**To:** Design
**Subject:** Kick-off, radio-controlled foam jet

Our retail customers want a ready-to-fly toy for parks and sports halls: a radio-controlled foam aircraft that looks like a twin-engined fighter and is driven by two pusher propellers. Beginners will throw it by hand, fly it and crash it.

We make moulded foam packaging and small plastic goods. Our foam presses run one bead grade, which weighs 150 g/l when moulded. Assembly is bench work by seasonal staff, so no electrical connector may fit the wrong way round.

**Targets**
- 60,000 a year, at a works cost of no more than 9 dollars without transmitter and charger.
- Ready to fly in a carton of 450 x 360 x 100 mm inside.
- Flying mass 70 g.
- 3.7 V supply, 5.5 W in level flight, and 0.3 hours on a charge.
- Propellers rated at 25,000 rpm at full power.
- Level flight at 10 m/s or slower. On a half-charged battery it still climbs at 0.5 m/s.
- It lands on short grass and hall floors. The propellers stay off a flat floor with one wing low by up to 8 degrees.
- A nose-first crash at flying speed must not put a hard point forward or crush the battery.
- Outdoor use from 0 to 40 °C, in dry weather.
- Visible from below at dusk.
- The owner can trim it in pitch by hand, at the field.

**It must work with**
- Our 2.4 GHz transmitter, which sends two commands: power and turn.
- Our USB charger for one lithium cell, whose lead ends in a BT2.0 socket. The owner takes the battery out to charge it, without tools.

**Design reasoning**

## What the numbers demand

The foam decides most of this. One millimetre of it over a 2.8 dm² wing weighs 28,000 mm² x 1 mm x 0.15 mg/mm³ = 4.2 g, so 70 g will be hard to reach. I carry 80 g through the load cases:

- Pull-up at 3 g: 1.2 N of lift on each wing.
- Landing at 5 g on one point: 0.08 x 9.81 x 5 = 3.9 N.
- Nose crash at 8 m/s, stopped in 30 mm: 8²/(2 x 0.03) = 1,070 m/s², about 109 g.

## Turning with two commands

| Choice | Taken | Alternative, and why it loses |
|---|---|---|
| Steering | Unequal power on the two motors | Servos and hinged surfaces add mass and cost, and the transmitter sends only power and turn |
| Propeller place | Wing trailing edge, 74 mm off centre | Behind the dummy nozzles the arm is only 24 mm, and the motors sit further aft |
| Foam | 3 mm shells | Solid sections: the wing root is 9 mm deep, three times the shell |
| Landing | Four skids moulded with the belly | Wheels add legs and axles to buy and fit |

With one motor stopped, the other's estimated 9 g of thrust turns the aircraft with 0.088 N x 74 mm = 6.5 mN m. A gyro on the receiver can damp yaw through the same two motors.

## A light airframe from heavy foam

Wing, strakes, upper body and rear deck are one moulding, so there is no joint at the wing root. The wing is a cambered 3 mm shell, hollow underneath. A belly shell closes the body on a flat seam.

A 1.5 x 190 mm carbon rod crosses the body in a groove. If it took the whole 3 g pull-up, 1.18 N at 68 mm gives 80 N mm. Over a section modulus of 0.33 mm³ that is about 240 MPa, which pultruded carbon carries easily. The outer 65 mm of each wing relies on foam alone.

The fins thin from about 7 mm at the root to 3 mm. The tailplanes are 3 mm plates. Each is symmetrical, so one mould serves left and right; the cost target decides this. A crease across each tailplane marks where the owner bends it to trim.

## Battery forward, nose soft

A 902035 pouch cell (20 x 38 x 9 mm, 13 g) lies as far forward as the body is wide enough. I estimate balance at 205 mm behind the nose tip and the neutral point at 215 mm.

In the nose crash the cell pushes with 0.013 x 1,070 = 14 N. Its tray is open in front, so the cell meets foam. The pocket's lower edge is bevelled, which leaves the upper 6 mm of the cell's face in contact: 14/(20 x 6) = 0.12 MPa. Ahead of it lie 26 mm of solid chin and a hollow rubber cap.

## Drive without gears

Each propeller is 45 mm across and pressed on the 1 mm shaft of a 7 x 16 mm coreless motor. At 46 mm it would need about 0.82 mN m at 25,000 rpm. On a straight line from 1.5 mN m at stall to 52,000 rpm free, the motor gives 1.5 x (1 - 25/52) = 0.78 mN m. The two would meet at about 24,600 rpm, 2% below the rated speed. Torque goes with the fifth power of the diameter, so at 45 mm the propeller needs 0.82 x (45/46)^5 = 0.73 mN m. It meets the motor's line at about 25,500 rpm and 0.76 mN m, 2% above the rated speed. That costs a little thrust, so the climb has to be tested. Gears would pay only with a larger propeller, and the tail beside it leaves little room for one. The motor's own bushes carry the shaft, and the thrust presses the can against lugs in its holder.

The can gets hot enough to burn a finger, and without a guard 9.6 mm of its lower half would lie bare. Two hoops on the holder fence it. A finger 8 mm across dips 0.2 mm into the 2.7 mm gaps beside them, and the can lies 1.4 mm deep. In front, the finger dips 0.7 mm into the 4.6 mm notch of a plate 1.2 mm thick. Behind, the collar reaches 0.5 mm past the can. Air enters above the can and leaves between the hoops. The guard stays within the collar's outline, so I count no drag for it; the climb test has to confirm that.

At half charge I estimate that 46 mm propellers would give 18 g of thrust in flight. Thrust goes with the fourth power of the diameter and the square of the speed, so the 45 mm ones give 18 x (45/46)^4 x (25.5/24.6)^2 = 17.7 g, against 12.5 g of drag. Climb is then (17.7 - 12.5)/80 x 8 m/s = 0.52 m/s.

The shafts lie 0.7 mm below the datum plane and the skids reach 33 mm below it. The blade tips clear level ground by 33 - 0.7 - 22.5 = 9.8 mm.

## Pieces and how they are made

At 60,000 a year every shaped piece earns a tool.

| Piece | Material | Process | What it asks of the shape |
|---|---|---|---|
| Wing with upper body, belly | Foam | Bead foam moulding | Draft; rooms that open at the seam or below |
| Fins, tailplanes | Foam | Bead foam moulding | Parting on the middle plane |
| Nose cap | EPDM rubber | Pressed in a mould | Hollow, widest at its base |
| Canopy, nozzles | ABS sheet | Vacuum forming | 0.35 mm walls, no undercuts |
| Motor holders, tray, hatch | PA6 | Injection moulding | Thin walls; slides for the bores |
| Propellers | PP | Injection moulding | One mould for each hand |
| Receiver board | FR4 | Etched and soldered | Two layers, 25 x 44 mm |

Nylon fills the 0.7 mm walls of tray and hatch more readily than ABS. Motors, cell, spar, lamps, switch, connectors, pins and screws are bought.

## Connectors that cannot be reversed

Motor and lamp leads lie in a groove under each wing and end in one keyed six-way plug, so left and right cannot be swapped at the receiver. Each way carries 3 A against 2.5 A at stall. The BT2.0 pair carries 9 A against 5.1 A with both motors blocked. The plug is on the cell, to suit the charger, and the socket hangs on a flying lead. The aerial is a 31 mm quarter wave, led up into the spine.

## Assembly and service

1. Glue the spar into the wing and stick on the lamp strips.
2. Press the motors into their holders; glue these under the wing, then the tailplanes.
3. Screw the receiver to the tray and glue the tray into the belly.
4. Hold the belly open like a lid, push the wing plug home from above, and close the seam.
5. Fit the cell, join its connector, and pin on the hatch.
6. Glue on nose cap, nozzles, canopy and fins. Press on the propellers and check that both blow aft.

The owner can change the cell and the propellers. The board screws face up into the closed body, so a failed receiver means a new aircraft.

## Check against the brief

The model that follows still has the heavy foam, which holds up its release and waits for your answer.

| Target | Verdict |
|---|---|
| 9 dollars | Not costed, which must be done before release; served by steering without servos, shared fin and tailplane moulds, and moulded skids |
| Carton | Met: 390 x 320 x 89 mm in 450 x 360 x 100 mm |
| 70 g | Missed: about 80 g estimated, 47 g of it foam. Saving 10 g there takes beads of 150 x 37/47 = 118 g/l: can your presses run them, or may it fly at 80 g? |
| 3.7 V | Met: one cell |
| 5.5 W | To be tested; 5.4 W estimated |
| 0.3 h | To be tested; 0.5 Ah x 3.7 V / 5.5 W = 0.34 h |
| 25,000 rpm | To be tested; 25,500 rpm estimated |
| 10 m/s | To be tested; trimmed for about 8 m/s |
| Climb 0.5 m/s at half charge | To be tested; 0.52 m/s estimated, so there is little to spare |
| 8 degrees of bank | Met on a flat floor: 3.2 mm left under the blade tip |
| Landing on grass and hall floors, nose crash | To be tested; grass taller than 9.8 mm reaches the blades, so the trial has to show that they and their shafts survive it |
| 0 to 40 °C | To be tested; without a guard the motors may warm by 50 to 60 K in a long climb, so to 100 °C on a hot day, and with one perhaps by more. The motor holder's guard keeps fingers off the can and lets air past it; the warming has to be measured with that guard on, and compared with what your bead grade bears, as foam lies 0.9 mm from the can |
| Seen at dusk | To be tested; a lamp strip under each wing |
| Trim by hand | To be tested; creased tailplanes |
| Connectors | Met: both pairs are keyed |
| Transmitter | To be tested; 2.4 GHz receiver, two commands |
| Charger, battery without tools | Met: BT2.0 plug on the cell, latched hatch |

The main weak spot is the foam's weight. Climb falls to an estimated 0.4 m/s near the end of a charge. The propellers also fit either shaft, so only the blow-aft check catches a swap. An owner who renews them may skip it, so the hubs must be marked L and R, which isn't in the model yet.

design.py (build123d, millimetres) builds the pieces and their assembly, and ends with product, the parts list, where each made piece names the folder of its shop programs. Its other words: bodies: what moves as one, the first standing still; joins: how the copies of a body hold; joints: a tree, each at 0 in the pose drawn; after: joints that move first; holds_by: the pair that keeps a setting, or hand, or load; lifted: off the floor for this move; stops: copies that meet at the end of a range; cables: drawn only; order: each copy with the way it comes from, and how far; show: about six seconds of the product at work; limbs: a latch, tab or flap that bends as part of its piece; yearly: how many are made in a year; spec: the ratings, loads, sizes and flows of such a product; turn: leaves its place by turning; drives: what moves each axis; balances: it walks, flies, swims or balances; tolerances: datums, sizes and fits that matter, by piece. Part 1 of 2:

FILE: design.py
"""Radio-controlled foam jet with two pusher propellers, steered by the difference in their thrust.

It stands level on four skids: x to the right wing, y to the nose, z up.
A station is a distance behind the nose tip. Heights are from the datum plane through nose and nozzles.
"""
import math
from bisect import bisect
from functools import cache
from itertools import accumulate

from build123d import *


LENGTH, SPAN = 390, 320
SEAM = -2  # height of the joint between upper body and belly
SKIN = 3
GLUE = 0.05  # bond line
FOAM_DRAFT, DRAFT = 3, 1
BODY_END = 371.5

# Upper body: station, half width, tuck under the edge, deck height, deck fullness, spine half width, spine height, nacelle radius
NOSE_LENGTH, NOSE_RADIUS = 37.5, 12.8
HULL = [
    (NOSE_LENGTH, NOSE_RADIUS, 0.2, 3, 2, NOSE_RADIUS, NOSE_RADIUS, 0),
    (47, 15, 0.2, 3, 2, 15, 14.7, 0),
    (63, 17.4, 0.2, 3.5, 2, 17.4, 17, 0),
    (82, 19.9, 0.4, 4.2, 2, 19, 19, 0),
    (97, 23.3, 1.1, 4.6, 2.3, 19.3, 20.3, 0),
    (118, 28.5, 1.5, 5.8, 2.6, 19.3, 21.3, 0),
    (140, 34.4, 1.5, 7.3, 2.8, 19, 21.3, 0),
    (166, 41.8, 1.5, 9, 3, 18, 20.2, 0),
    (180, 43, 1.5, 9.6, 3, 17, 19.3, 0),
    (205, 43, 1.5, 9.7, 3, 15.3, 17.7, 0),
    (245, 43, 1.5, 8.1, 3.5, 12.3, 14.8, 0),
    (283, 43, 1.5, 6.5, 5, 10, 12.5, 2),
    (296, 43, 1.5, 6.3, 7, 9.7, 12, 7.5),
    (306, 43, 1.5, 6.3, 8, 9.7, 11.7, 11),
    (324, 43, 1.5, 6.3, 8, 9.7, 11.2, 12.5),
    (358, 43, 1.5, 6.3, 8, 10.5, 10, 12.5),
    (365, 43, 1.5, 6.3, 8, 10.8, 8.8, 12.4),
    (373, 43, 1.5, 6.3, 8, 11, 3, 12.3),
]
NACELLE_X = 23.7
# Beaver tail: station, half width, height
BEAVER_TAIL = [(369, 10.9, 7), (372, 10.8, 6), (376, 10, 3.8), (377.3, 6, 2.4), (378.2, 2, 1.4)]
BOOM_X, BOOM_WIDTH, BOOM_START, BOOM_TOP, BOOM_EDGE = 40, 18.6, 288.7, 5.8, 2.5
# The rim that the belly is glued to, outside and inside: half width, station
RIM_OUTSIDE = [(20, 30), (20, 140), (27.2, 160), (31.9, 175), (33.7, 187), (34.6, 262), (41, 272), (41, 380)]
RIM_INSIDE = [(17.1, 28), (17.1, 141), (24.2, 161), (28.9, 176), (30.7, 188), (31.7, 262), (33.2, 320), (33.2, 382)]
ROOM_START, ROOM_END = 41, 368

# Wing
ROOT_X, TIP_X, BURIED_X = 43, 149, 22
ROOT_LEADING, ROOT_TRAILING, TIP_TRAILING, SWEEP = 166.5, 283, 287.7, 31.3
ROOT_DEPTH, TIP_DEPTH, DIHEDRAL = 9, 5, 3
# Camber line: share of the chord, share of the camber
CROWN = [(0.02, 0.24), (0.05, 0.48), (0.1, 0.72), (0.18, 0.91), (0.3, 1), (0.44, 0.94), (0.59, 0.77), (0.73, 0.54), (0.84, 0.33), (0.915, 0.16), (0.955, 0.06)]
SLAT_LINE, CREASE_WIDTH, CREASE_DEPTH = [(72, 203), (149, 251.5)], 0.8, 0.4
MISSILE_RADIUS, MISSILE_WAIST, MISSILE_BAND = 5.7, 4.6, 3
MISSILE_X = SPAN / 2 - MISSILE_RADIUS
MISSILE_TIP, MISSILE_NECK, MISSILE_TAIL, MISSILE_END = 215, 229, 277, 294.5
POD = [(260, 3, 1.6), (264, 5.2, 3.4), (270, 7.6, 5.2), (277, 9.2, 6.4), (281, 9.6, 6.7), (283, 9.5, 6.4), (284.2, 9, 5.2)]  # station, half width, height
# The spar lies where the wing's underside runs level from root to tip, buried in a low round blister
SPAR_D, SPAR_LENGTH, SPAR_STATION, SPAR_Z, BLISTER_RADIUS, SPAR_FRAME = 1.5, 190, 212, 4.1, 25, 5
LAMP_LENGTH, LAMP_WIDTH, LAMP_THICK, LAMP_X, LAMP_SUNK = 56, 4, 1, 112, 0.3
GROOVE_POINT, GROOVE_START, GROOVE_WIDTH, GROOVE_DEPTH = 7, 28, 3.4, 0.8  # leads and lamps run along this point of the camber line

# Belly: station, centre x, half width, depth, fullness
KEEL = [
    (NOSE_LENGTH, 0, NOSE_RADIUS, NOSE_RADIUS, 2),
    (47, 0, 15, 15.2, 2.4),
    (61, 0, 17.1, 19.3, 3.4),
    (84, 0, 19.6, 21, 3.9),
    (102, 0, 20, 21, 4),
    (183, 0, 20, 21, 4),
    (225, 0, 19, 15, 3),
    (290, 0, 18, 9.5, 2.6),
    (373, 0, 17, 7, 2.4),
]
TRUNK = [
    (136, 11.5, 7, 8, 2.3),
    (160, 19, 8.3, 12.2, 2.3),
    (186, 24, 9.7, 15.5, 2.3),
    (209, 24, 9.9, 15.5, 2.3),
    (239, NACELLE_X, 10.6, 14.2, 2.2),
    (288, NACELLE_X, 12.3, 12.6, 2),
    (373, NACELLE_X, 12.3, 12.3, 2),
]
KEEL_FLAT, BELLY_SKIN, CHIN_END = -14, 3.05, 74  # the chin is solid and cushions the cell
# Skids: x, then leading station and chord at the root and at the foot. The rear pair stands beside the propellers,
# whose tips clear the ground by 9.8, in any pitch, and up to 10 degrees of bank
SKIDS = [(20.5, (153, 33), (168, 11)), (27, (267, 42), (285, 16))]
SKID_ROOT, SKID_FLAT, SKID_ROOT_THICK, SKID_FOOT_THICK, SKID_FRAME = -9, -33, 5.4, 3.4, 174
PEG_X, PEG_STATION, PEG_D, PEG_HEIGHT, PEG_BOSS = 27.5, 192, 3.5, 3, 8
TUNNEL = [(148, 15, -5.5), (170, 21.5, -9.6), (186, NACELLE_X, -9.6), (300, NACELLE_X, -2.2)]  # the room between the trunks: station, half width, floor

# Fins and tailplanes
FIN_LEADING, FIN_CHORD, FIN_THICK = 295.5, 73, 7.5
FIN_HEIGHT, FIN_TIP_CHORD, FIN_TIP_RAKE, FIN_SEAT = 53, 25, 1, 3.2
FIN_TAPER = [(3, FIN_THICK), (8, 4.6), (16, 3.2), (FIN_HEIGHT, 3.15)]  # height, thickness; it thins early to spare the heavy foam
TAB_LENGTH, TAB_THICK, TAB_DEPTH, TAB_START = 26, 4, 3.9, 9
TAILPLANE = [(36.5, 310.7), (124.5, 351.3), (107.5, 389), (49.5, 386), (42.5, 373), (36.5, 373)]  # x, station
TAIL_CREASE = [(50, 374), (114, 377)]
TAIL_EDGE, TAIL_CORNER = 1.3, 2
TAIL_ANGLE, TAIL_Z = 2, -3  # nose-down, which trims it to about 8 m/s, where its drag is least, and the height of the root's leading edge

# Nose cap, canopy and nozzles
NOSE = [(0.7, 1.1), (8, 4.7), (20, 8.7), (NOSE_LENGTH, NOSE_RADIUS)]  # station, radius
SPIGOT_D, SPIGOT_LENGTH, SPIGOT_TAPER, NOSE_WALL, NOSE_PAD = 23.6, 4, 12, 0.85, 3.5
# Canopy and its fairing: station, half width, height above their buried foot
BUBBLE = [(62.5, 2.5, 1.5), (65, 4.5, 3.3), (72, 7.1, 7.2), (80, 8.6, 10), (90, 9.4, 12), (101, 9.6, 12.7), (112, 9.3, 12), (120, 8.8, 10.8), (131, 7.6, 7.8), (143, 5.5, 3.6)]
CANOPY_START, CANOPY_FRAME, CANOPY_END = 64.5, 80.5, 119.5
SILL_Z, SILL_SLOPE, BUBBLE_FOOT, CANOPY_BOSS = 17.4, 2, -3, 2
FORMED_WALL = 0.35  # of canopy and nozzles
NOZZLE_BASE, NOZZLE_END, NOZZLE_MOUTH, NOZZLE_RIM, NOZZLE_BAND = 24, 18.4, 10.5, 24.4, 2.7
NOZZLE_LENGTH = LENGTH - BODY_END
NOZZLE_THROAT, NOZZLE_HOLE, STUB_LENGTH, STUB_BORE = 3, 8.5, 2.6, 12  # the receiver's cooling air leaves by the nozzles
WALL = 0.7  # of tray and hatch; they are nylon, as ABS doesn't fill so thin

# Drives: 716 coreless motors, 7 x 16 with a 1 mm shaft
MOTOR_X, MOTOR_END, MOTOR_D, MOTOR_LENGTH = 74, 287.3, 7, 16
SHAFT_D, SHAFT_OUT, MOTOR_DROP, PRESS = 1, 5, 2.3, 0.05
HUB_BAND, RING_BAND = 0.03, 0.05  # plus or minus on the bores that grip shaft and can; the ring's band holds for its crush ribs too
COLLAR_D, COLLAR_LENGTH, CAN_PROUD = 10.5, 1.6, 1.4
# A short ring grips the can, and 9.6 of its length lies in the air between two rails: at 25 K/W, estimated without the guard, it warms by 30 K in cruise and 50 to 60 K in a climb
RING_D, RING_END, CRUSH, CHANNEL_RAMP = 8.7, 5, 0.2, 7
HOLDER_SPAN, RAIL_THICK, RAIL_GAP, LUG_GAP, LUG_LENGTH = 14, 0.9, 0.6, 4.6, 1.2
HOOP_WIDTH, HOOP_GAP, COLLAR_REACH = 0.8, 0.5, CAN_PROUD + 0.5  # the guard that keeps fingers off the can
HUB_D, HUB_LENGTH, HUB_GAP, BLADE_PLANE = 3.8, 8, 0.6, 4
# Blade: radius, chord, thickness, angle
BLADE = [(1, 3, 1.3, 28), (3, 3.8, 1.2, 28), (6, 5.4, 1.05, 27), (10, 6.9, 0.95, 25), (14, 7.3, 0.9, 22), (18, 6.6, 0.85, 19), (20.5, 5, 0.85, 17), (21.9, 3, 0.8, 16), (22.5, 1.2, 0.8, 16)]
LEFT_CLOCK, RIGHT_CLOCK = 45, 14
# At mid charge, after the losses in cell and leads, each drive pushes with 14 g at rest and 9 g in flight, against 12.5 g of drag in all:
# the aircraft flies level on 80% throttle and climbs at 0.5 m/s
FULL_RPM = 25000  # with the propeller on

# Tray and hatch, from the foam wall ahead of the cell, on the tray's outer face
# The cell lies as far forward as the nose is wide enough, so that the aircraft balances ahead of its neutral point at station 215.
TRAY_STATION, TRAY_LENGTH, TRAY_PLAY, FLANGE, APRON, RIM_START, RIM_HEIGHT = 63.5, 101, 0.35, 1.8, 9, 1, 3.3
NECK_WIDTH, NECK_LENGTH, SHOULDER = 22, 41.5, 47
BAY_WIDTH, BAY_LENGTH, BAY_HEIGHT, LEAD_IN = 27, 55.5, 10.4, 2.6
CELL = (20, 38, 9)  # 902035 pouch with its protection strip
CELL_FRONT, CELL_PLAY, STOP_THICK, STOP_GAP = 1.2, 0.8, 1.2, 12
FRONT_HOOP, REAR_HOOP, STRAP = 6, 5, 4
PIN_D, PIN_LENGTH, KNURL_D, KNUCKLE_R, KNUCKLE_WIDTH, LUG_WIDTH, LUG_DEPTH = 1.2, 6, 1.35, 1.5, 3.5, 2, 3.6
HINGE_Y, HINGE_Z, HATCH_PLAY, HATCH_GAP, HATCH_RIB, HATCH_SWING = 0.8, -1.3, 0.35, 0.45, 2, 184
GATE_ROOM = 0.8  # beside the hatch's wide end, for what is left of its gate
LATCH_WIDTH, LATCH_HEIGHT, LATCH_WALL, LATCH_GAP, LATCH_DRAFT = 12, 10.5, 1.4, 1.8, 3  # about 4.5 N frees it
LATCH_BARB, LATCH_LIFT, LATCH_CLEAR, LATCH_SWING, THUMB_TAB = 0.85, 0.3, 0.9, 8.5, 3
VENT_LENGTH, VENT_WIDTH, VENT_PITCH = 22, 2.5, 5
CELL_PLUG_BODY, CELL_PLUG_NOSE, CELL_PLUG_Y, CELL_PLUG_PITCH = (7, 6.4, 3.6), 4, -45, 2.8  # each half of a BT2.0 pair

# Receiver, from the middle of the board
BOARD_WIDTH, BOARD_LENGTH, BOARD_THICK, BOARD_CORNER = 25, 44, 0.8, 1.5
BOARD_Y, BOARD_Z = -78.5, 7.4
BOARD_HOLES, BOARD_HOLE_D = [(-9, 18.5), (9, -18.5)], 2
SCREW_D, SCREW_LENGTH, BOSS_D, PILOT_D = 1.7, 6, 3.5, 1.35
WING_SOCKET_Y, EH_PITCH, EH_BODY, EH_MATED = 8.3, 2.5, (3.8, 17.5, 6), 8.1  # JST EH, 6 ways
PIGTAIL_PADS, PIGTAIL_LOOP = [(-0.2, 19.3), (4, 19.3)], 25  # plus and minus; the height of the stowed lead
SWITCH_AT, SWITCH_BODY, KNOB, KNOB_LENGTH, SWITCH_TRAVEL = (9.5, 16.3), (4.4, 8.6, 4.7), 2, 4, 2  # OS102011MS2Q
AERIAL_AT, AERIAL_D, AERIAL_LENGTH, AERIAL_RISE, AERIAL_BEND, AERIAL_TURN = (-7, -20.2), 0.7, 31, 15, 2, 30
LAMP_LEAD_D, MOTOR_LEAD_D, CELL_LEAD_D, LEAD_BEND = 0.6, 0.8, 1.2, 3.5  # 30, 28 and 24 AWG; the bend in diameters


def tan(degrees):
    return math.tan(math.radians(degrees))


def flowing(rows, count):
    """Rows at even steps, on curves that pass through the given ones without overshooting them."""
    steps = [math.hypot(b[0] - a[0], max(abs(v - u) for u, v in zip(a[1:], b[1:]))) for a, b in zip(rows, rows[1:])]
    rates = [[(v - u) / h for u, v in zip(a, b)] for a, b, h in zip(rows, rows[1:], steps)]
    slopes = [rates[0], *([2 * p * q / (p + q) if p * q > 0 else 0 for p, q in zip(a, b)] for a, b in zip(rates, rates[1:])), rates[-1]]
    run, out = [0, *accumulate(steps)], []
    for i in range(count):
        s = run[-1] * i / (count - 1)
        k = min(bisect(run, s), len(steps)) - 1
        t, h = (s - run[k]) / steps[k], steps[k]
        out.append([(1 + 2 * t) * (1 - t) ** 2 * a + t * (1 - t) ** 2 * h * p + t * t * (3 - 2 * t) * b + t * t * (t - 1) * h * q
                    for a, b, p, q in zip(rows[k], rows[k + 1], slopes[k], slopes[k + 1])])
    return out


def spline_section(points):
    """A section bounded by a spline through the points and a straight foot."""
    curve = Edge.make_spline([Vector(p) for p in points], parameters=list(range(len(points))))
    return Face(Wire([curve, Edge.make_line(points[-1], points[0])]))


def frame_section(station, trace, spans):
    """A section across the aircraft, through evenly spaced points of the trace (x, z)."""
    fine = [Vector(x, -station, z) for x, z in trace]
    run = [0, *accumulate((b - a).length for a, b in zip(fine, fine[1:]))]
    spots = [(bisect(run, s := run[-1] * k / spans) - 1, s) for k in range(1, spans)]
    return spline_section([fine[0], *(fine[i] + (fine[i + 1] - fine[i]) * ((s - run[i]) / (run[i + 1] - run[i])) for i, s in spots), fine[-1]])


ON_FLOOR = (Align.CENTER, Align.CENTER, Align.MIN)
HALF_TURN = [math.pi * k / 300 for k in range(301)]


def arch(station, x, half, height, fullness=2, foot=0):
    """An oval arch on its foot, drafted from there; a negative height hangs it below."""
    rises = [abs(math.sin(t)) ** (2 / fullness) if 0 < t < 3.14 else 0 for t in HALF_TURN]
    lean = tan(FOAM_DRAFT) * abs(height) * min(fullness - 2, 1)
    return frame_section(station, [(x + (half - lean * r) * math.copysign(abs(math.cos(t)) ** (2 / fullness), math.cos(t)), foot + height * r) for t, r in zip(HALF_TURN, rises)], 16)


def tucked(station, half, tuck, top, spans):
    """A section that is widest on the datum plane and turns in below it, past the seam."""
    under = [(half - tuck * (z / SEAM) ** 2, z) for z in (1.2 * SEAM * k / 20 for k in range(20, 0, -1))]
    over = [(half * math.cos(t), top(abs(half * math.cos(t)))) for t in HALF_TURN]
    return frame_section(station, under + over + [(-x, z) for x, z in reversed(under)], spans)


def hump(x, half, height, fullness=2):
    return height * math.sqrt(1 - (abs(x) / half) ** fullness) if abs(x) < half else 0


def hull_top(x, half, deck, fullness, spine_half, spine, nacelle):
    """Deck, spine and nacelles, blended into one another."""
    return (hump(x, half, deck, fullness) ** 4 + hump(x, spine_half, spine) ** 4 + hump(abs(x) - NACELLE_X, nacelle, nacelle) ** 4) ** 0.25


def hull_section(station, half, tuck, *shape):
    return tucked(station, half, tuck, lambda x: hull_top(x, half, *shape), 56)


def hull_room_section(station, half, tuck, *shape):
    """The room one skin inside the hull."""
    foot, inner = 1.5 * SEAM, half - tuck - SKIN

    def ceiling(x):
        lined = min(hull_top(x + SKIN * math.cos(t), half, *shape) - SKIN * math.sin(t) for t in HALF_TURN[::12]) - foot
        return min(max(lined, 0.3), hump(x, inner, inner + SKIN))
    return frame_section(station, [(inner * math.cos(t), foot + ceiling(inner * math.cos(t))) for t in HALF_TURN], 36)


def aerofoil(x):
    """Leading station, chord and camber at x."""
    share, leading = (x - ROOT_X) / (TIP_X - ROOT_X), ROOT_LEADING + (x - ROOT_X) * tan(SWEEP)
    return leading, ROOT_TRAILING + (TIP_TRAILING - ROOT_TRAILING) * share - leading, ROOT_DEPTH + (TIP_DEPTH - ROOT_DEPTH) * share - SKIN


def underside(x, u, v):
    """The point of the wing's underside at x and that point of the camber line, in the wing's plane."""
    leading, chord, camber = aerofoil(x)
    return Vector(x - ROOT_X, -leading - 3 - u * (chord - 7), v * camber - SKIN / 2)


def groove_seat(x):
    """On the underside at x: along the lead groove, and up into the foam."""
    ahead, here, behind = (underside(x, *CROWN[GROOVE_POINT + k]) for k in (-1, 0, 1))
    along = underside(x + 1, *CROWN[GROOVE_POINT]) - here
    return WING_PLANE * Plane(here, x_dir=along, z_dir=along.cross(ahead - behind)).location


def wing_section(x, hollow=False):
    """The aerofoil at x in the wing's plane, or the hollow beneath it."""
    (leading, chord, camber), edge = aerofoil(x), SKIN / 2
    if hollow:
        points = [(2.6, -edge - 0.6), *[(3 + u * (chord - 7), v * camber - edge) for u, v in CROWN[:-1]], (chord - 4, -edge - 0.6)]
    else:
        nose = [(2, -edge), (0.7, -0.8 * edge), (0, 0), (0.45, edge)]
        tail = [(chord - edge, edge), (chord - 0.3 * edge, 0.7 * edge), (chord, 0), (chord - 0.3 * edge, -0.7 * edge), (chord - edge, -edge)]
        points = nose + [(0.5 + u * (chord - 1), edge + 0.4 * (1 - u) ** 8 + v * camber) for u, v in CROWN] + tail
    return spline_section([(x - ROOT_X, -leading - s, z) for s, z in points])


def pod_section(station, half, height):
    """A bell that runs out into the wing's skin."""
    middle, foot = on_wing(MOTOR_X, station)[0], 0.4
    return frame_section(station, [(middle + half * math.cos(t), foot + (height - foot) * math.sin(t) ** 2.6) for t in HALF_TURN[:-1]] + [(middle - half, foot)], 14)


def lens(z, leading, chord, thick, sleek=1):
    """A fin's or skid's section, round-nosed and blunt at its trailing edge; as sleek falls to 0 it becomes a round-edged plate."""
    turns = [2 * math.pi * (k + 6) / 24 for k in range(24)]
    points = [(math.copysign(abs(math.sin(t)) ** (0.1 + 0.3 * sleek), math.sin(t)) * thick / 2 * (1 + sleek * (0.06 * math.cos(t) - 0.04)), -leading - chord * (1 - math.cos(t)) / 2, z) for t in turns]
    return Face(Wire([Edge.make_spline([Vector(p) for p in points], periodic=True, parameters=list(range(25)))]))


def blade_section(radius, chord, thick, angle):
    """A cambered blade section; its forward edge leads."""
    turns = [2 * math.pi * (k + 4) / 16 for k in range(16)]
    across = [(math.cos(t), math.copysign(abs(math.sin(t)) ** 0.55, math.sin(t))) for t in turns]
    c, s = math.cos(math.radians(angle)), math.sin(math.radians(angle))
    points = [(radius, -BLADE_PLANE + u * chord / 2 * s + v * thick / 2 / c + 0.03 * chord * (1 - u * u), -u * chord / 2 * c) for u, v in across]
    return Face(Wire([Edge.make_spline([Vector(p) for p in points], periodic=True, parameters=list(range(17)))]))


def turned_section(straight, curved=()):
    """Half a section about the y axis, from (y, radius) points: a polyline, closed by a spline if there is one."""
    with BuildSketch(Plane.YZ) as section:
        with BuildLine():
            Polyline([(y, -r) for y, r in straight], close=not curved)
            if curved:
                Spline([(y, -r) for y, r in [straight[-1], *curved, straight[0]]])
        make_face()
    return section.sketch


def track(points, width):
    """A round-ended band along (x, y) points."""
    with BuildSketch() as band:
        for a, b in zip(points, points[1:]):
            SlotCenterPoint(((a[0] + b[0]) / 2, (a[1] + b[1]) / 2), b, width)
    return band.sketch


def on_wing(x, station):
    return (x - ROOT_X) / math.cos(math.radians(DIHEDRAL)), -station


WING_PLANE = Location((ROOT_X, 0, 0), (0, -DIHEDRAL, 0))
SILL = Location((0, -CANOPY_START, SILL_Z), (-SILL_SLOPE, 0, 0))
TAIL_ROOT = Location((TAILPLANE[0][0], -TAILPLANE[0][1], TAIL_Z), (-TAIL_ANGLE, 0, 0))
FIN_ROOT = Location((BOOM_X, -FIN_LEADING, FIN_SEAT))
HOLDER_SEAT = WING_PLANE * Pos(*on_wing(MOTOR_X, MOTOR_END - CAN_PROUD), -MOTOR_DROP)
LAMP_SEAT = groove_seat(LAMP_X) * Pos(0, 0, LAMP_SUNK)
TRAY_SEAT = Pos(0, -TRAY_STATION, KEEL_FLAT - WALL)
CAN_SEAT = MOTOR_LENGTH - CAN_PROUD


def both_sides(shape):
    return [shape, shape.mirror(Plane.YZ)]


def tail_cut():
    """All that lies behind the body's drafted rear face."""
    reach = 30
    with BuildPart() as cut:
        with BuildSketch(Plane.YZ):
            lean = reach * tan(2)
            Polygon((-BODY_END, 0), (lean - BODY_END, reach), (-LENGTH, reach), (-LENGTH, -reach), (lean - BODY_END, -reach), align=None)
        extrude(amount=SPAN / 4, both=True)
    return cut.part


def nozzle_radius(depth):
    return (NOZZLE_BASE - (NOZZLE_BASE - NOZZLE_END) * depth / NOZZLE_LENGTH) / 2


def nose_spigot():
    tip = SPIGOT_LENGTH - NOSE_LENGTH
    radius = lambda ahead: SPIGOT_D / 2 - ahead * tan(SPIGOT_TAPER)
    return turned_section([(tip, 0), (tip - 0.4, radius(SPIGOT_LENGTH - 0.4)), (-NOSE_LENGTH - 1, radius(-1)), (-NOSE_LENGTH - 1, 0)])


@cache
def spigots():
    """The nose spigot and the two nozzle stubs, which the foam halves share."""
    radius = lambda depth: nozzle_radius(depth) - FORMED_WALL - 2 * GLUE
    stub = [(2, 0), (2, radius(-2)), (0.8 - STUB_LENGTH, radius(STUB_LENGTH - 0.8)), (-STUB_LENGTH, radius(STUB_LENGTH) - 0.8), (-STUB_LENGTH - 0.4, 0)]
    with BuildPart() as ends:
        revolve(nose_spigot(), Axis.Y)
        one = revolve(turned_section(stub), Axis.Y, mode=Mode.PRIVATE)
        with Locations((NACELLE_X, -BODY_END), (-NACELLE_X, -BODY_END)):
            add(one)
    return ends.part


@cache
def stub_bores():
    """The air's way through the nozzle stubs, half in each moulding"""
    with BuildPart() as bore:
        out = -BODY_END - STUB_LENGTH - 1
        revolve(turned_section([(3 - ROOM_END, 0), (2 - ROOM_END, STUB_BORE / 2), (out, STUB_BORE / 2), (out - 1, 0)]), Axis.Y)
    return both_sides(Pos(NACELLE_X, 0, SEAM + 0.5) * bore.part)


def pegs(play=0):
    with BuildPart() as cones:
        with Locations([(side * PEG_X, -PEG_STATION, SEAM - 1) for side in (1, -1)]):
            Cone(PEG_D / 2 + 0.1 + play, PEG_D / 2 - 0.3 + play, PEG_HEIGHT + 1 + 6 * play, align=ON_FLOOR)
    return cones.part


def peg_bosses(way):
    """Lands for the pegs, which widen as they rise (1) or sink (-1) from the seam."""
    with BuildPart() as bosses:
        with BuildSketch(Plane.XY.offset(SEAM - 3 * way)):
            with Locations([(side * PEG_X, -PEG_STATION) for side in (1, -1)]):
                Circle(PEG_BOSS / 2)
        extrude(amount=20 * way, taper=-2)
    return bosses.part


def cross_frame(station, edge, thick, way):
    """A bulkhead that thickens as it rises (1) or sinks (-1) from its edge."""
    with BuildPart() as frame:
        with BuildSketch(Plane.XY.offset(edge)):
            with Locations((0, -station)):
                Rectangle(2 * ROOT_X, thick)
        extrude(amount=20 * way, taper=-2)
    return frame.part


def room_ends(room, start, way):
    """The room, closed by drafted end walls; it rises (1) or sinks (-1) from the seam."""
    lean = way * tan(FOAM_DRAFT)
    return room.split(Plane((0, -start, SEAM), z_dir=(0, -1, -lean))).split(Plane((0, -ROOM_END, SEAM), z_dir=(0, 1, -lean)))


@cache
def bubble(inset=0):
    """Canopy and fairing as one shape, on the sill."""
    with BuildPart() as shape:
        loft([arch(s - CANOPY_START, 0, half - inset, height - inset, 2.15, BUBBLE_FOOT) for s, half, height in flowing(BUBBLE, 20)])
    return shape.part


def canopy_end(ahead=0):
    """The canopy's rear face, which leans forward."""
    return Plane((0, CANOPY_START - CANOPY_END + ahead, 0), x_dir=(1, 0, 0), z_dir=(0, 1, -tan(5)))


@cache
def wing_panel():
    """The right wing with its motor pod and missile, in the wing's plane."""
    with BuildPart() as panel:
        blank = loft([wing_section(BURIED_X), wing_section(MISSILE_X)], ruled=True)
        with BuildPart(mode=Mode.SUBTRACT):
            extrude(track([on_wing(*p) for p in SLAT_LINE], CREASE_WIDTH), ROOT_DEPTH)
            add(Pos(0, 0, -CREASE_DEPTH) * blank, mode=Mode.SUBTRACT)
        loft([pod_section(*row) for row in flowing(POD, 16)])
        band = MISSILE_NECK - MISSILE_BAND
        missile = [(MISSILE_TIP, 0), (MISSILE_END, 0), (MISSILE_END - 0.3, MISSILE_RADIUS - 0.7), (MISSILE_END - 1, MISSILE_RADIUS), (MISSILE_TAIL + 0.7, MISSILE_RADIUS),
                   (MISSILE_TAIL, MISSILE_WAIST), (MISSILE_NECK + 20, MISSILE_WAIST), (MISSILE_NECK + 0.6, MISSILE_WAIST + 0.5), (MISSILE_NECK, MISSILE_RADIUS),
                   (band, MISSILE_RADIUS - 0.1), (band - 0.8, MISSILE_RADIUS - 0.7)]
        head = [(MISSILE_TIP + 6.5, 4.5), (MISSILE_TIP + 3, 3.4), (MISSILE_TIP + 0.7, 1.8)]
        store = revolve(turned_section([(-s, r) for s, r in missile], [(-s, r) for s, r in head]), Axis.Y, mode=Mode.PRIVATE)
        with Locations((on_wing(MISSILE_X, 0)[0], 0)):
            add(store)
    return panel.part


def boom():
    with BuildPart() as shape:
        with BuildSketch() as plan:
            with Locations((BOOM_X, -(BOOM_START + LENGTH) / 2)):
                SlotOverall(LENGTH - BOOM_START, BOOM_WIDTH, rotation=90)
        extrude(amount=BOOM_TOP, taper=FOAM_DRAFT)
        fillet(shape.edges().group_by(Axis.Z)[-1], BOOM_EDGE)
        extrude(plan.sketch, 1.1 * SEAM, taper=12)
    return shape.part


def tab_plan(play=0):
    with BuildSketch() as plan:
        with Locations((0, -TAB_START - TAB_LENGTH / 2)):
            RectangleRounded(TAB_THICK + 2 * play, TAB_LENGTH + 2 * play, 1.2)
    return plan.sketch


@cache
def fin_sockets():
    """A seat for each fin's root, and a slot for its tab."""
    with BuildPart() as socket:
        loft([lens(0, -GLUE, FIN_CHORD + 2 * GLUE, FIN_THICK + 2 * GLUE), lens(12, -0.5, FIN_CHORD + 1, FIN_THICK + 1)], ruled=True)
        extrude(tab_plan(0.3), SEAM - FIN_SEAT - 1, taper=2.5)
    return both_sides(FIN_ROOT * socket.part)


@cache
def under_pockets():
    """The motor channels and tailplane rebates, which open downward and rise past the wing's plane. Air enters a channel by its ramp and flows all round the can."""
    with BuildPart() as channel:
        r, ramp = RING_D / 2 + GLUE, CAN_SEAT + CHANNEL_RAMP
        revolve(turned_section([(-4, 0), (-1, r), (CAN_SEAT, r), (ramp, r / 2), (ramp + 3, 0)]), Axis.Y)
    with BuildPart() as rebate:
        with BuildSketch(Plane.XY.offset(SKIN / 2)):
            (x0, s0), (x1, s1) = TAILPLANE[:2]
            out = BOOM_WIDTH
            Polygon((0, 0), (0, s0 - TAILPLANE[-1][1] - 2), (out, s0 - TAILPLANE[-1][1] - 2), (out, out * (s0 - s1) / (x1 - x0)), align=None)
        extrude(amount=2 * SKIN, dir=(0, 0, -1), taper=-6)
    return both_sides(HOLDER_SEAT * channel.part) + both_sides(TAIL_ROOT * rebate.part)


def lead_groove():
    """From inside the rim to the right lamp strip, and the strip's shallow seat."""
    with BuildPart() as groove:
        with BuildSketch(Plane(groove_seat(GROOVE_START)).offset(GROOVE_DEPTH)):
            run = (LAMP_SEAT.position - groove_seat(GROOVE_START).position).length - LAMP_LENGTH / 2
            Rectangle(run, GROOVE_WIDTH, align=(Align.MIN, Align.CENTER))
        extrude(amount=-7, taper=-8)
        with BuildSketch(Plane(LAMP_SEAT)):
            Rectangle(LAMP_LENGTH + 0.8, LAMP_WIDTH + 0.6)
        extrude(amount=-2, taper=-8)
    return groove.part


def spar_groove():
    with BuildPart() as groove:
        with BuildSketch(Plane.XY.offset(SPAR_Z + SPAR_D / 2)):
            with Locations((0, -SPAR_STATION)):
                SlotOverall(SPAR_LENGTH + 3, SPAR_D + 0.1)
        extrude(amount=SEAM - SPAR_Z - 2, taper=-FOAM_DRAFT)
    return groove.part


def rim_prism(outline, taper):
    with BuildPart() as prism:
        for rise in (0, 30):
            lean = rise * tan(taper)
            with BuildSketch(Plane.XY.offset(SEAM - 2.5 + rise)):
                Polygon(*[(x - lean, -s - lean) for x, s in outline[::-1]], *[(lean - x, -s - lean) for x, s in outline], align=None)
        loft(ruled=True)
    return prism.part


@cache
def wing_hollow():
    """The right wing's under-camber, less a ramped seat for the motor holder's rails"""
    with BuildPart() as hollow:
        loft([wing_section(BURIED_X, True), wing_section(TIP_X - 2, True)], ruled=True)
        for z, grow, ramp in ((-SKIN / 2, 0, 0), (SKIN, 4, 18)):
            with BuildSketch(Plane.XY.offset(z)):
                with Locations(on_wing(MOTOR_X, MOTOR_END - MOTOR_LENGTH - 1.5 - ramp)):
                    Rectangle(HOLDER_SPAN + 1 + 2 * grow, 20 + ramp, align=(Align.CENTER, Align.MAX))
        seat = loft(mode=Mode.SUBTRACT)
        extrude(seat.faces().sort_by(Axis.Z)[0], 2, mode=Mode.SUBTRACT)
    return WING_PLANE * hollow.part


@cache
def wing_rooms():
    """The room inside the rim, and the hollows under strakes and wings outside it"""
    with BuildPart() as lining:
        loft([hull_room_section(*row) for row in flowing(HULL, 40)])
    room, spar_foot = room_ends(lining.part, ROOM_START, 1), SPAR_Z - SPAR_D / 2 - 0.1
    with BuildPart() as outside:
        add([room, *both_sides(wing_hollow())])
        add(rim_prism(RIM_OUTSIDE, -DRAFT), mode=Mode.SUBTRACT)
        with BuildSketch(Plane.YZ):
            with Locations((-SPAR_STATION, spar_foot + BLISTER_RADIUS)):
                Circle(BLISTER_RADIUS)
        extrude(amount=SPAN / 2, both=True, mode=Mode.SUBTRACT)
    with BuildPart() as inside:
        add(room)
        add(rim_prism(RIM_INSIDE, DRAFT), mode=Mode.INTERSECT)
        add([cross_frame(SPAR_STATION, spar_foot, SPAR_FRAME, 1), peg_bosses(1)], mode=Mode.SUBTRACT)
    return [*outside.solids(), *inside.solids()]


@cache
def wing_outside():
    """The main moulding before it is hollowed from below."""
    with BuildPart() as wing:
        loft([hull_section(*row) for row in flowing(HULL, 56)])
        add(both_sides(boom()))
        add(tail_cut(), mode=Mode.SUBTRACT)
        loft([tucked(s, half, min(1, half / 5), lambda x: hump(x, half, height, 2.6), 20) for s, half, height in flowing(BEAVER_TAIL, 9)])
        add(spigots())
        add(both_sides(WING_PLANE * wing_panel()))
        split(bisect_by=Plane.XY.offset(SEAM))
        # Canopy fairing, the flat sill, and the boss that locates the canopy
        add(SILL * bubble())
        with BuildPart(mode=Mode.PRIVATE) as cockpit:
            with Locations((0, 4, 0)):
                Box(20, 70, 15, align=(Align.CENTER, Align.MAX, Align.MIN))
            split(bisect_by=canopy_end(-GLUE))
            boss = bubble(FORMED_WALL + 2 * GLUE).split(canopy_end(FORMED_WALL + 2 * GLUE)).split(Plane.XY.offset(CANOPY_BOSS), Keep.BOTTOM)
            add(boss, mode=Mode.SUBTRACT)
        add(SILL * cockpit.part, mode=Mode.SUBTRACT)
        add(fin_sockets(), mode=Mode.SUBTRACT)
    return wing.part


def wing_grooves():
    return [spar_groove(), *pegs(GLUE).solids(), *both_sides(lead_groove())]


@cache
def make_wing():
    """Wing, strakes, upper fuselage and rear deck in one moulding."""
    with BuildPart() as wing:
        add(wing_outside())
        add(under_pockets() + stub_bores(), mode=Mode.SUBTRACT)
        add(wing_rooms(), mode=Mode.SUBTRACT)
        add(wing_grooves(), mode=Mode.SUBTRACT)
    return wing.part


def tray_plan(grow, front):
    """Narrow round the cell, and wider for its plug and the receiver."""
    slant = 0.2 * grow
    half = [(NECK_WIDTH / 2 + grow, front), (NECK_WIDTH / 2 + grow, slant - NECK_LENGTH), (BAY_WIDTH / 2 + grow, slant - SHOULDER), (BAY_WIDTH / 2 + grow, -TRAY_LENGTH - grow)]
    with BuildSketch() as plan:
        Polygon(*half[::-1], *[(-x, y) for x, y in half], align=None)
        ends = plan.vertices().group_by(Axis.Y)
        fillet(ends[0] + ends[-1], 0.8 + grow)
    return plan.sketch


def tray_block(grow, front, height):
    lean = height * tan(FOAM_DRAFT)
    with BuildPart() as block:
        loft([tray_plan(grow, front), Pos(0, 0, height) * tray_plan(grow - lean, front - lean)], ruled=True)
    return block.part


@cache
def tray_opening():
    """The tray's pocket, with a lead-in for the cell that also clears the swinging hatch."""
    with BuildPart() as pocket:
        add(tray_block(WALL + TRAY_PLAY, 0, SEAM - KEEL_FLAT + WALL + 1))
        for z, reach in ((0, LEAD_IN + WALL), (LEAD_IN + WALL + 1, -1)):
            with BuildSketch(Plane.XY.offset(z)):
                with Locations((0, reach)):
                    Rectangle(NECK_WIDTH + 0.6 - 0.1 * z, reach + 3, align=(Align.CENTER, Align.MAX))
        loft()
    return TRAY_SEAT * pocket.part


@cache
def belly_body(inset=0):
    """The keel with the two engine trunks that grow out of it, or the room one skin inside them."""
    with BuildPart() as trunk:
        loft([arch(s, x, half - inset, inset - depth, n) for s, x, half, depth, n in flowing(TRUNK, 20)])
    with BuildPart() as body:
        loft([arch(s, x, half - inset, inset - depth - 0.2, n, 0.2) for s, x, half, depth, n in flowing(KEEL, 48)])
        split(bisect_by=Plane.XY.offset(KEEL_FLAT + inset))
        add(both_sides(trunk.part))
    return body.part


def skid(x, root, foot):
    with BuildPart() as blade:
        loft([lens(SKID_ROOT, *root, SKID_ROOT_THICK), lens(SKID_FLAT, *foot, SKID_FOOT_THICK)], ruled=True)
    return Pos(x, 0, 0) * blade.part


@cache
def belly_outside():
    with BuildPart() as belly:
        add(belly_body())
        add(tail_cut(), mode=Mode.SUBTRACT)
        add(spigots())
        split(bisect_by=Plane.XY.offset(SEAM), keep=Keep.BOTTOM)
        add(pegs())
        for sizes in SKIDS:
            add(both_sides(skid(*sizes)))
    return belly.part


@cache
def belly_rooms():
    """The rooms ahead of and behind the frame that ties the front skids together."""
    with BuildPart() as room:
        add(room_ends(belly_body(BELLY_SKIN), CHIN_END, -1))
        for station, half, floor in TUNNEL:
            with BuildSketch(Plane.XZ.offset(station)):
                with Locations((0, floor)):
                    Rectangle(2 * half, SEAM + 1 - floor, align=(Align.CENTER, Align.MIN))
        loft(ruled=True)
        add([cross_frame(SKID_FRAME, SEAM + 3, SKIN - 0.2, -1), peg_bosses(-1)], mode=Mode.SUBTRACT)
    return list(room.solids())


@cache
def make_belly():
    """Lower shell with the trunks that the aircraft is thrown by and the skids that it lands on"""
    with BuildPart() as belly:
        add(belly_outside())
        add(belly_rooms(), mode=Mode.SUBTRACT)
        add([tray_opening(), *stub_bores()], mode=Mode.SUBTRACT)
    return belly.part


@cache
def make_fin():
    """A swept blade that flows out of its thick root, with a tab below."""
    sunk, narrower = FIN_TAPER[0][0], FIN_CHORD - FIN_TIP_CHORD
    share = lambda z: (z - sunk) / (FIN_HEIGHT - sunk)
    with BuildPart() as fin:
        loft([lens(z, 0, FIN_CHORD, FIN_THICK) for z in (0, sunk)], ruled=True)
        loft([lens(z, share(z) * (narrower + FIN_TIP_RAKE), FIN_CHORD - share(z) * narrower, thick, (thick - SKIN) / (FIN_THICK - SKIN)) for z, thick in flowing(FIN_TAPER, 14)])
        extrude(tab_plan(0.25), -TAB_DEPTH, taper=2.5)
    return fin.part


@cache
def make_tailplane():
    """Creased on both faces, so that one moulding serves left and right."""
    x0, s0 = TAILPLANE[0]
    with BuildPart() as tail:
        with BuildSketch() as plan:
            Polygon(*[(x - x0, s0 - s) for x, s in reversed(TAILPLANE)], align=None)
            fillet(plan.vertices(), TAIL_CORNER)
        extrude(amount=SKIN / 2, both=True)
        fillet(tail.edges().filter_by(Plane.XY), TAIL_EDGE)
        crease = track([(x - x0, s0 - s) for x, s in TAIL_CREASE], CREASE_WIDTH)
        for face in (1, -1):
            extrude(Pos(0, 0, face * (SKIN / 2 - CREASE_DEPTH)) * crease, face, mode=Mode.SUBTRACT)
    return tail.part


def nose_form():
    with BuildPart() as form:
        revolve(turned_section([(-NOSE[0][0], NOSE[0][1]), (-0.2, 0.7), (0, 0), (-NOSE_LENGTH, 0), (-NOSE_LENGTH, NOSE_RADIUS)], [(-s, r) for s, r in NOSE[-2:0:-1]]), Axis.Y)
    return form.part


def nose_room():
    with BuildPart() as room:
        seat = SPIGOT_D / 2 + GLUE
        inside = [(-NOSE_PAD, 0), (-NOSE_PAD - 0.6, 1.9), *[(-s, r - NOSE_WALL - 0.05) for s, r in NOSE[1:-1]], (-27, 9.6)]
        revolve(turned_section([*inside, (SPIGOT_LENGTH - NOSE_LENGTH, seat - SPIGOT_LENGTH * tan(SPIGOT_TAPER)), (-NOSE_LENGTH, seat), (-NOSE_LENGTH, 0)]), Axis.Y)
    return room.part


@cache
def make_nose_cap():
    with BuildPart() as cap:
        add(nose_form())
        add(nose_room(), mode=Mode.SUBTRACT)
    return cap.part


@cache
def canopy_form(inset=0):
    """The canopy's outside or inside, down to its buried foot, with the windscreen's frame line."""
    with BuildPart() as form:
        add(bubble(inset))
        split(bisect_by=canopy_end(inset))
        with BuildPart(mode=Mode.SUBTRACT):
            with Locations((0, CANOPY_START - CANOPY_FRAME, CANOPY_BOSS + 0.6 - inset)):
                Box(30, CREASE_WIDTH + 2 * inset, 30, align=ON_FLOOR)
            add(bubble(inset + 0.3), mode=Mode.SUBTRACT)
    return form.part


@cache
def make_canopy():
    with BuildPart() as canopy:
        add(canopy_form().split(Plane.XY))
        add(canopy_form(FORMED_WALL), mode=Mode.SUBTRACT)
    return canopy.part


def nozzle_form(inset=0):
    """A dummy nozzle's outside or inside as formed, with the sunken throat still shut."""
    mouth, end = NOZZLE_MOUTH / 2 + inset, inset - NOZZLE_LENGTH
    band = [(0, nozzle_radius(0) - inset)] if inset else [(0, NOZZLE_RIM / 2), (-NOZZLE_BAND, nozzle_radius(NOZZLE_BAND))]
    with BuildPart() as form:
        revolve(turned_section([(0, 0), *band, (end, nozzle_radius(-end) - inset), (end, mouth), (end + NOZZLE_THROAT, mouth - 0.4), (end + NOZZLE_THROAT, 0)]), Axis.Y)
        fillet(form.edges().filter_by(GeomType.CIRCLE).group_by(Axis.Y)[0], 1 - inset)
    return form.part


@cache
def make_nozzle():
    with BuildPart() as nozzle:
        add(nozzle_form())
        add(nozzle_form(FORMED_WALL), mode=Mode.SUBTRACT)
        with BuildSketch(Plane.XZ):
            Circle(NOZZLE_HOLE / 2)
        extrude(amount=NOZZLE_LENGTH, mode=Mode.SUBTRACT)
    return nozzle.part


@cache
def make_motor_holder():
    """A collar and a short ring, with two rails that are glued under the wing and a guard that lets air past the can."""
    bore, r, crest = (MOTOR_D - PRESS) / 2, RING_D / 2, (MOTOR_D - CRUSH) / 2
    with BuildPart() as holder:
        revolve(turned_section([(-COLLAR_REACH, 0), (-COLLAR_REACH, COLLAR_D / 2 - 0.6), (0.3, COLLAR_D / 2), (COLLAR_LENGTH, COLLAR_D / 2), (COLLAR_LENGTH, r), (RING_END, r), (RING_END, 0)]), Axis.Y)
        fillet(holder.edges().filter_by(GeomType.CIRCLE).filter_by(lambda edge: abs(edge.radius - r) < 0.01).sort_by(Axis.Y)[0], WALL / 4)
        # The rails stand off the can and end in lugs, on which the thrust presses it
        with BuildSketch(Plane.XY.offset(MOTOR_DROP - SKIN / 2)) as rails:
            with Locations((0, COLLAR_LENGTH)):
                Rectangle(HOLDER_SPAN, CAN_SEAT + LUG_LENGTH - COLLAR_LENGTH, align=(Align.CENTER, Align.MIN))
            chamfer(rails.vertices().group_by(Axis.Y)[-1], LUG_LENGTH)
            with Locations((0, RING_END)):
                Rectangle(MOTOR_D + 2 * RAIL_GAP, CAN_SEAT - RING_END, align=(Align.CENTER, Align.MIN), mode=Mode.SUBTRACT)
            with Locations((0, CAN_SEAT)):
                Rectangle(LUG_GAP, 2 * LUG_LENGTH, mode=Mode.SUBTRACT)
        extrude(amount=-RAIL_THICK)
        # Two hoops and a notched plate under the lugs fence the can's lower half, within the collar's outline
        inner, gap = MOTOR_D / 2 + HOOP_GAP, (CAN_SEAT - RING_END - 2 * HOOP_WIDTH) / 3
        for front, thick in ((RING_END + gap + HOOP_WIDTH, HOOP_WIDTH), (CAN_SEAT - gap, HOOP_WIDTH), (CAN_SEAT + LUG_LENGTH, LUG_LENGTH)):
            with BuildSketch(Plane.XZ.offset(-front)):
                Circle(inner + RAIL_THICK)
                if front > CAN_SEAT:
                    Rectangle(LUG_GAP, MOTOR_D, mode=Mode.SUBTRACT)
                else:
                    Circle(inner, mode=Mode.SUBTRACT)
                Rectangle(HOLDER_SPAN, HOLDER_SPAN, align=(Align.CENTER, Align.MIN), mode=Mode.SUBTRACT)
            extrude(amount=thick)
        revolve(turned_section([(-COLLAR_REACH, 0), (-COLLAR_REACH, bore + 0.45), (0, bore + 0.4), (0.5, bore), (RING_END, bore), (RING_END, 0)]), Axis.Y, mode=Mode.SUBTRACT)
        # Three crush ribs centre the can and hold it, whichever way the bore strays
        for y, height in ((0.6, bore + 0.05), (1.4, crest), (RING_END, crest)):
            with BuildSketch(Plane.XZ.offset(-y)):
                with Locations((0, height + 0.3)):
                    Circle(0.3)
        rib = loft(ruled=True, mode=Mode.PRIVATE)
        add([Rot(0, turn, 0) * rib for turn in (0, 120, 240)])
    return holder.part


@cache
def make_motor():
    """The can with its bushes and brush cap; the shaft leaves at y = 0."""
    r, shaft = MOTOR_D / 2, SHAFT_D / 2 + 0.02
    with BuildPart() as motor:
        revolve(turned_section([(0, shaft), (0, r - 0.4), (0.4, r), (MOTOR_LENGTH, r), (MOTOR_LENGTH, 0), (MOTOR_LENGTH - 2, 0), (MOTOR_LENGTH - 2, shaft)]), Axis.Y)
    return motor.part


@cache
def make_motor_shaft():
    with BuildPart() as shaft:
        with BuildSketch(Plane.XZ.offset(SHAFT_OUT)):
            Circle(SHAFT_D / 2)
        extrude(amount=-(SHAFT_OUT + MOTOR_LENGTH - 2.05))
        chamfer(shaft.edges().filter_by(GeomType.CIRCLE), 0.15)
    return shaft.part


@cache
def make_right_propeller():
    """Turns clockwise, seen from behind. The hub's forward face is at y = 0."""
    r, bore, depth = HUB_D / 2, (SHAFT_D - PRESS) / 2, SHAFT_OUT - HUB_GAP
    with BuildPart() as propeller:
        blade = loft([blade_section(*row) for row in flowing(BLADE, 18)])
        add(Rot(0, 180, 0) * blade)
        revolve(turned_section([(0, 0), (0, r - 0.1), (-BLADE_PLANE, r), (0.6 - HUB_LENGTH, r - 0.1), (-HUB_LENGTH, r - 0.7), (-HUB_LENGTH, 0)]), Axis.Y)
        revolve(turned_section([(0, 0), (0, bore + 0.3), (-0.3, bore), (-depth, bore), (-depth, 0)]), Axis.Y, mode=Mode.SUBTRACT)
    return propeller.part


@cache
def make_left_propeller():
    with BuildPart() as propeller:
        add(mirror(make_right_propeller(), Plane.YZ, mode=Mode.PRIVATE))
    return propeller.part


def hinge_bore(d):
    with BuildPart() as bore:
        with BuildSketch(Plane.YZ):
            with Locations((HINGE_Y, HINGE_Z)):
                Circle(d / 2)
        extrude(amount=BAY_WIDTH, both=True)
    return bore.part


HATCH_FRONT = HINGE_Y + KNUCKLE_R
BAY_END = Plane((0, -BAY_LENGTH, WALL), x_dir=(1, 0, 0), z_dir=(0, 1, -tan(12)))
REAR_STOP = -CELL_FRONT - CELL[1] - CELL_PLAY


@cache
def cell_bay():
    """The room for the cell and its plug, which opens downward ahead of the receiver's floor."""
    return tray_block(0, HATCH_FRONT + HATCH_GAP, BAY_HEIGHT).split(BAY_END)


@cache
def make_tray():
    """A flanged frame with two hoops over the cell and a floor under the receiver. It is open in front, where the cell meets the belly's foam"""
    top, lean, hoop_end = BAY_HEIGHT + 2, 0.5, REAR_STOP - STOP_THICK - 0.1
    with BuildPart() as tray:
        add(tray_block(WALL, APRON, BAY_HEIGHT + WALL))
        with BuildSketch(Plane.YZ):
            front, rear = -RIM_START - lean - FRONT_HOOP, hoop_end + REAR_HOOP
            Polygon((-RIM_START, 0), (-RIM_START - lean, top), (front, top), (front - lean, RIM_HEIGHT), (rear + lean, RIM_HEIGHT), (rear, top),
                    (hoop_end, top), (hoop_end - lean, RIM_HEIGHT), (-TRAY_LENGTH - 5, RIM_HEIGHT), (-TRAY_LENGTH - 5, 0), align=None)
        extrude(amount=BAY_WIDTH, both=True, mode=Mode.INTERSECT)
        with Locations((0, (front + rear) / 2, BAY_HEIGHT)):
            Box(STRAP, front - rear + 2, WALL, align=ON_FLOOR)
        extrude(tray_plan(WALL + FLANGE, APRON), WALL)
        add(cell_bay(), mode=Mode.SUBTRACT)
        above_floor = extrude(Pos(0, 0, WALL) * tray_plan(-0.15, 0), BAY_HEIGHT, mode=Mode.PRIVATE)
        add(above_floor.split(BAY_END, Keep.BOTTOM), mode=Mode.SUBTRACT)
        # Two chamfered ribs stop the cell's rear end, and the hatch shuts on them
        for side in (1, -1):
            for z, chamfered, narrower in ((BAY_HEIGHT, 0, 0), (WALL + 2.5, 0.07, 0.07), (WALL, 0.6, 0.1)):
                with BuildSketch(Plane.XY.offset(z)):
                    inner, outer, back = side * (STOP_GAP / 2 + narrower), side * (NECK_WIDTH / 2 + 0.05), REAR_STOP - STOP_THICK + narrower
                    Polygon((inner, back), (outer, back), (outer, REAR_STOP - chamfered), (inner, REAR_STOP - chamfered), align=None)
            loft(ruled=True)
        # Two screw bosses, tied to the rim, and a rest at each end of the wing socket
        with BuildSketch(Plane.XY.offset(WALL)):
            with Locations([(x, BOARD_Y + y) for x, y in BOARD_HOLES]):
                Circle(BOSS_D / 2 + 0.05)
            with Locations([(side * (BAY_WIDTH / 2 - 2.2), BOARD_Y + WING_SOCKET_Y) for side in (1, -1)]):
                Rectangle(4.6, WALL + 0.2)
        extrude(amount=BOARD_Z - WALL, taper=0.5)
        with BuildSketch(Plane.XY.offset(WALL)):
            with Locations([(math.copysign(BAY_WIDTH / 2 - 2, x), BOARD_Y + y) for x, y in BOARD_HOLES]):
                Rectangle(4, WALL)
            with Locations((BOARD_HOLES[1][0], -TRAY_LENGTH)):
                Rectangle(WALL, 3, align=(Align.CENTER, Align.MIN))
            with Locations((BOARD_HOLES[0][0], -BAY_LENGTH - 1.8)):
                Rectangle(WALL, 2, align=(Align.CENTER, Align.MAX))
            with Locations((0, -BAY_LENGTH - 1.8)):  # stiffens the edge that the latch catches on
                Rectangle(BAY_WIDTH, WALL)
        extrude(amount=RIM_HEIGHT - WALL - 0.2)
        with Locations([(x, BOARD_Y + y, BOARD_Z) for x, y in BOARD_HOLES]):
            CounterSinkHole(PILOT_D / 2, SCREW_D / 2 + 0.1, BOARD_Z - WALL - 0.5)
        with Locations((SWITCH_AT[0], BOARD_Y + SWITCH_AT[1], 0)):
            Box(KNOB + 1.5, KNOB + SWITCH_TRAVEL + 1.5, WALL, align=ON_FLOOR, mode=Mode.SUBTRACT)
        with BuildSketch():
            with Locations((0, BOARD_Y - 3.5)), GridLocations(VENT_PITCH, 1, 4, 1):
                SlotOverall(VENT_LENGTH, VENT_WIDTH, rotation=90)
        extrude(amount=WALL, mode=Mode.SUBTRACT)
        # The hinge lugs are ramped, and meet the ground before the hatch in a nose-low landing
        with BuildSketch(Plane.YZ.offset(NECK_WIDTH / 2)) as lug:
            Polygon((HINGE_Y - 4, 0), (HINGE_Y - 1.8, -LUG_DEPTH), (HINGE_Y + 1.2, -LUG_DEPTH), (APRON - 1.8, 0), align=None)
            fillet(lug.vertices().group_by(Axis.Y)[0], 2)
        add(extrude(amount=LUG_WIDTH).mirror(Plane.YZ))
        add(hinge_bore(PIN_D + PRESS), mode=Mode.SUBTRACT)
    return tray.part


HATCH_NECK, HATCH_WIDTH = NECK_WIDTH - 2 * HATCH_PLAY, BAY_WIDTH - 2 * GATE_ROOM
HATCH_BORE = PIN_D + 0.25
LATCH_REAR = LATCH_CLEAR - BAY_LENGTH
LATCH_MIDDLE = LATCH_REAR + LATCH_WALL + LATCH_GAP / 2
LATCH_FRONT = LATCH_REAR + 2 * LATCH_WALL + LATCH_GAP

@cache
def make_hatch():
    """A closed lid, hinged in front. Its U-spring latch is freed by pushing the tab forward, so that ground and air only press it home"""
    lean, barb, rib_x = 0.2, WALL + LATCH_LIFT, HATCH_NECK / 2 - 1
    bend, tip = LATCH_HEIGHT - LATCH_WALL - LATCH_GAP / 2, -BAY_LENGTH - LATCH_BARB
    with BuildPart() as hatch:
        with BuildSketch():
            add(tray_plan(-HATCH_PLAY, APRON))
            with Locations((0, HATCH_FRONT)):
                Rectangle(HATCH_WIDTH, HATCH_FRONT + BAY_LENGTH - HATCH_GAP, align=(Align.CENTER, Align.MAX), mode=Mode.INTERSECT)
            with Locations((0, LATCH_FRONT - LATCH_WALL)):
                Rectangle(LATCH_WIDTH + 2.4, 10, align=(Align.CENTER, Align.MAX), mode=Mode.SUBTRACT)
        extrude(amount=WALL)
        # Ribs carry the cell to the knuckles and to the latch in a hard landing
        with BuildSketch():
            with Locations([(side * rib_x, LATCH_FRONT) for side in (1, -1)]):
                Rectangle(WALL + 0.1, HINGE_Y - LATCH_FRONT, align=(Align.CENTER, Align.MIN))
            with Locations((0, LATCH_FRONT)):
                Rectangle(HATCH_WIDTH, LATCH_WALL, align=(Align.CENTER, Align.MAX))
        extrude(amount=-HATCH_RIB)
        with BuildSketch(Plane.YZ.offset(HATCH_NECK / 2)):
            with BuildLine():
                sides = Polyline((HINGE_Y - KNUCKLE_R, HINGE_Z), (HINGE_Y - KNUCKLE_R, 0), (HATCH_FRONT, 0), (HATCH_FRONT, HINGE_Z))
                ThreePointArc(sides @ 1, (HINGE_Y, HINGE_Z - KNUCKLE_R), sides @ 0)
            make_face()
        add(extrude(amount=-KNUCKLE_WIDTH).mirror(Plane.YZ))
        add(hinge_bore(HATCH_BORE), mode=Mode.SUBTRACT)
        with BuildPart():
            with BuildSketch(Plane.YZ):
                with BuildLine():
                    free = Polyline((LATCH_REAR + lean, bend), (LATCH_REAR + 0.1, barb + 4), (tip, barb + 0.5), (tip, barb),
                                    (LATCH_REAR, barb), (LATCH_REAR, -THUMB_TAB), (LATCH_REAR + LATCH_WALL, -THUMB_TAB), (LATCH_REAR + LATCH_WALL + lean, bend))
                    root = Polyline((LATCH_FRONT - LATCH_WALL - lean, bend), (LATCH_FRONT - LATCH_WALL, 0), (LATCH_FRONT, 0), (LATCH_FRONT - lean, bend))
                    ThreePointArc(free @ 1, (LATCH_MIDDLE, LATCH_HEIGHT - LATCH_WALL - lean), root @ 0)
                    ThreePointArc(root @ 1, (LATCH_MIDDLE, LATCH_HEIGHT - lean), free @ 0)
                make_face()
            extrude(amount=LATCH_WIDTH / 2, both=True)
            for side in (1, -1):
                split(bisect_by=Plane((side * LATCH_WIDTH / 2, 0, barb), z_dir=(-side, 0, -tan(LATCH_DRAFT))))
    return hatch.part


@cache
def make_receiver():
    with BuildPart() as board:
        with BuildSketch():
            RectangleRounded(BOARD_WIDTH, BOARD_LENGTH, BOARD_CORNER)
            with Locations(BOARD_HOLES):
                Circle(BOARD_HOLE_D / 2, mode=Mode.SUBTRACT)
        extrude(amount=BOARD_THICK)
    return board.part


@cache
def make_cell():
    with BuildPart() as cell:
        Box(*CELL, align=(Align.CENTER, Align.MAX, Align.MIN))
        fillet(cell.edges().filter_by(Axis.Y), 1.5)
    return cell.part


def keyed_plug_plan(play):
    width, length = EH_BODY[0] - 1.4, EH_BODY[1] - 1.6
    with BuildSketch() as plan:
        Rectangle(width + 2 * play, length + 2 * play)
        with Locations((width / 2, 0)):
            Rectangle(1.4, length / 3 + 2 * play)
    return plan.sketch


def make_wing_socket():
    """The outside of a JST shroud, without its pins"""
    with BuildPart() as shroud:
        Box(*EH_BODY, align=ON_FLOOR)
        extrude(Pos(0, 0, 1.2) * keyed_plug_plan(0), EH_BODY[2], mode=Mode.SUBTRACT)
    return shroud.part


def make_wing_plug():
    with BuildPart() as housing:
        extrude(Pos(0, 0, 1.2) * keyed_plug_plan(0.02), EH_MATED - 1.2)
        with Locations((0, 0, EH_MATED - 0.8)):
            Box(EH_BODY[0], EH_BODY[1], 0.8, align=ON_FLOOR)
    return housing.part


def cell_plug_face(inset):
    """Two cut corners key the pair."""
    with BuildSketch(Plane.YZ) as face:
        Rectangle(CELL_PLUG_BODY[1] - 2 * inset, CELL_PLUG_BODY[2] - 2 * inset)
        chamfer(face.vertices().group_by(Axis.X)[-1], 0.8)
    return face.sketch


def make_cell_socket():
    """The housing without its pins; the pair meets at x = 0"""
    with BuildPart() as housing:
        extrude(cell_plug_face(0), CELL_PLUG_BODY[0])
        extrude(cell_plug_face(0.5), CELL_PLUG_NOSE + 0.2, mode=Mode.SUBTRACT)
    return housing.part


def make_cell_plug():
    with BuildPart() as housing:
        extrude(cell_plug_face(0), -CELL_PLUG_BODY[0])
        extrude(cell_plug_face(0.48), CELL_PLUG_NOSE)
    return housing.part


def make_switch():
    with BuildPart() as case:
        Box(*SWITCH_BODY, align=(Align.CENTER, Align.CENTER, Align.MAX))
        with Locations((0, 0, -SWITCH_BODY[2])):
            Box(KNOB + 0.1, KNOB + SWITCH_TRAVEL, 2.5, align=ON_FLOOR, mode=Mode.SUBTRACT)
    return case.part


def make_switch_knob():
    with BuildPart() as knob:
        with Locations((0, 0, -SWITCH_BODY[2] - KNOB_LENGTH)):
            Box(KNOB, KNOB, KNOB_LENGTH + 2.45, align=ON_FLOOR)
    return knob.part


def make_lamp_strip():
    with BuildPart() as strip:
        Box(LAMP_LENGTH, LAMP_WIDTH, 0.3, align=(Align.CENTER, Align.CENTER, Align.MAX))
        with GridLocations(LAMP_LENGTH / 4, 1, 4, 1):
            Box(3.5, 2.8, LAMP_THICK, align=(Align.CENTER, Align.CENTER, Align.MAX))
    return strip.part


def make_aerial():
    """A quarter wave at 2.4 GHz, led up into the spine and across it, above the motor leads and clear of the screws."""
    with BuildPart() as aerial:
        with BuildLine(Plane.XZ.rotated((0, 0, AERIAL_TURN))):
            reach = AERIAL_LENGTH - AERIAL_RISE + AERIAL_BEND * (2 - math.pi / 2)
            FilletPolyline((0, 0), (0, AERIAL_RISE), (reach, AERIAL_RISE), radius=AERIAL_BEND)
        with BuildSketch():
            Circle(AERIAL_D / 2)
        sweep()
    return aerial.part


def rod(d, length):
    with BuildPart() as bar:
        Cylinder(d / 2, length)
    return bar.part


def make_spar():
    return rod(SPAR_D, SPAR_LENGTH)
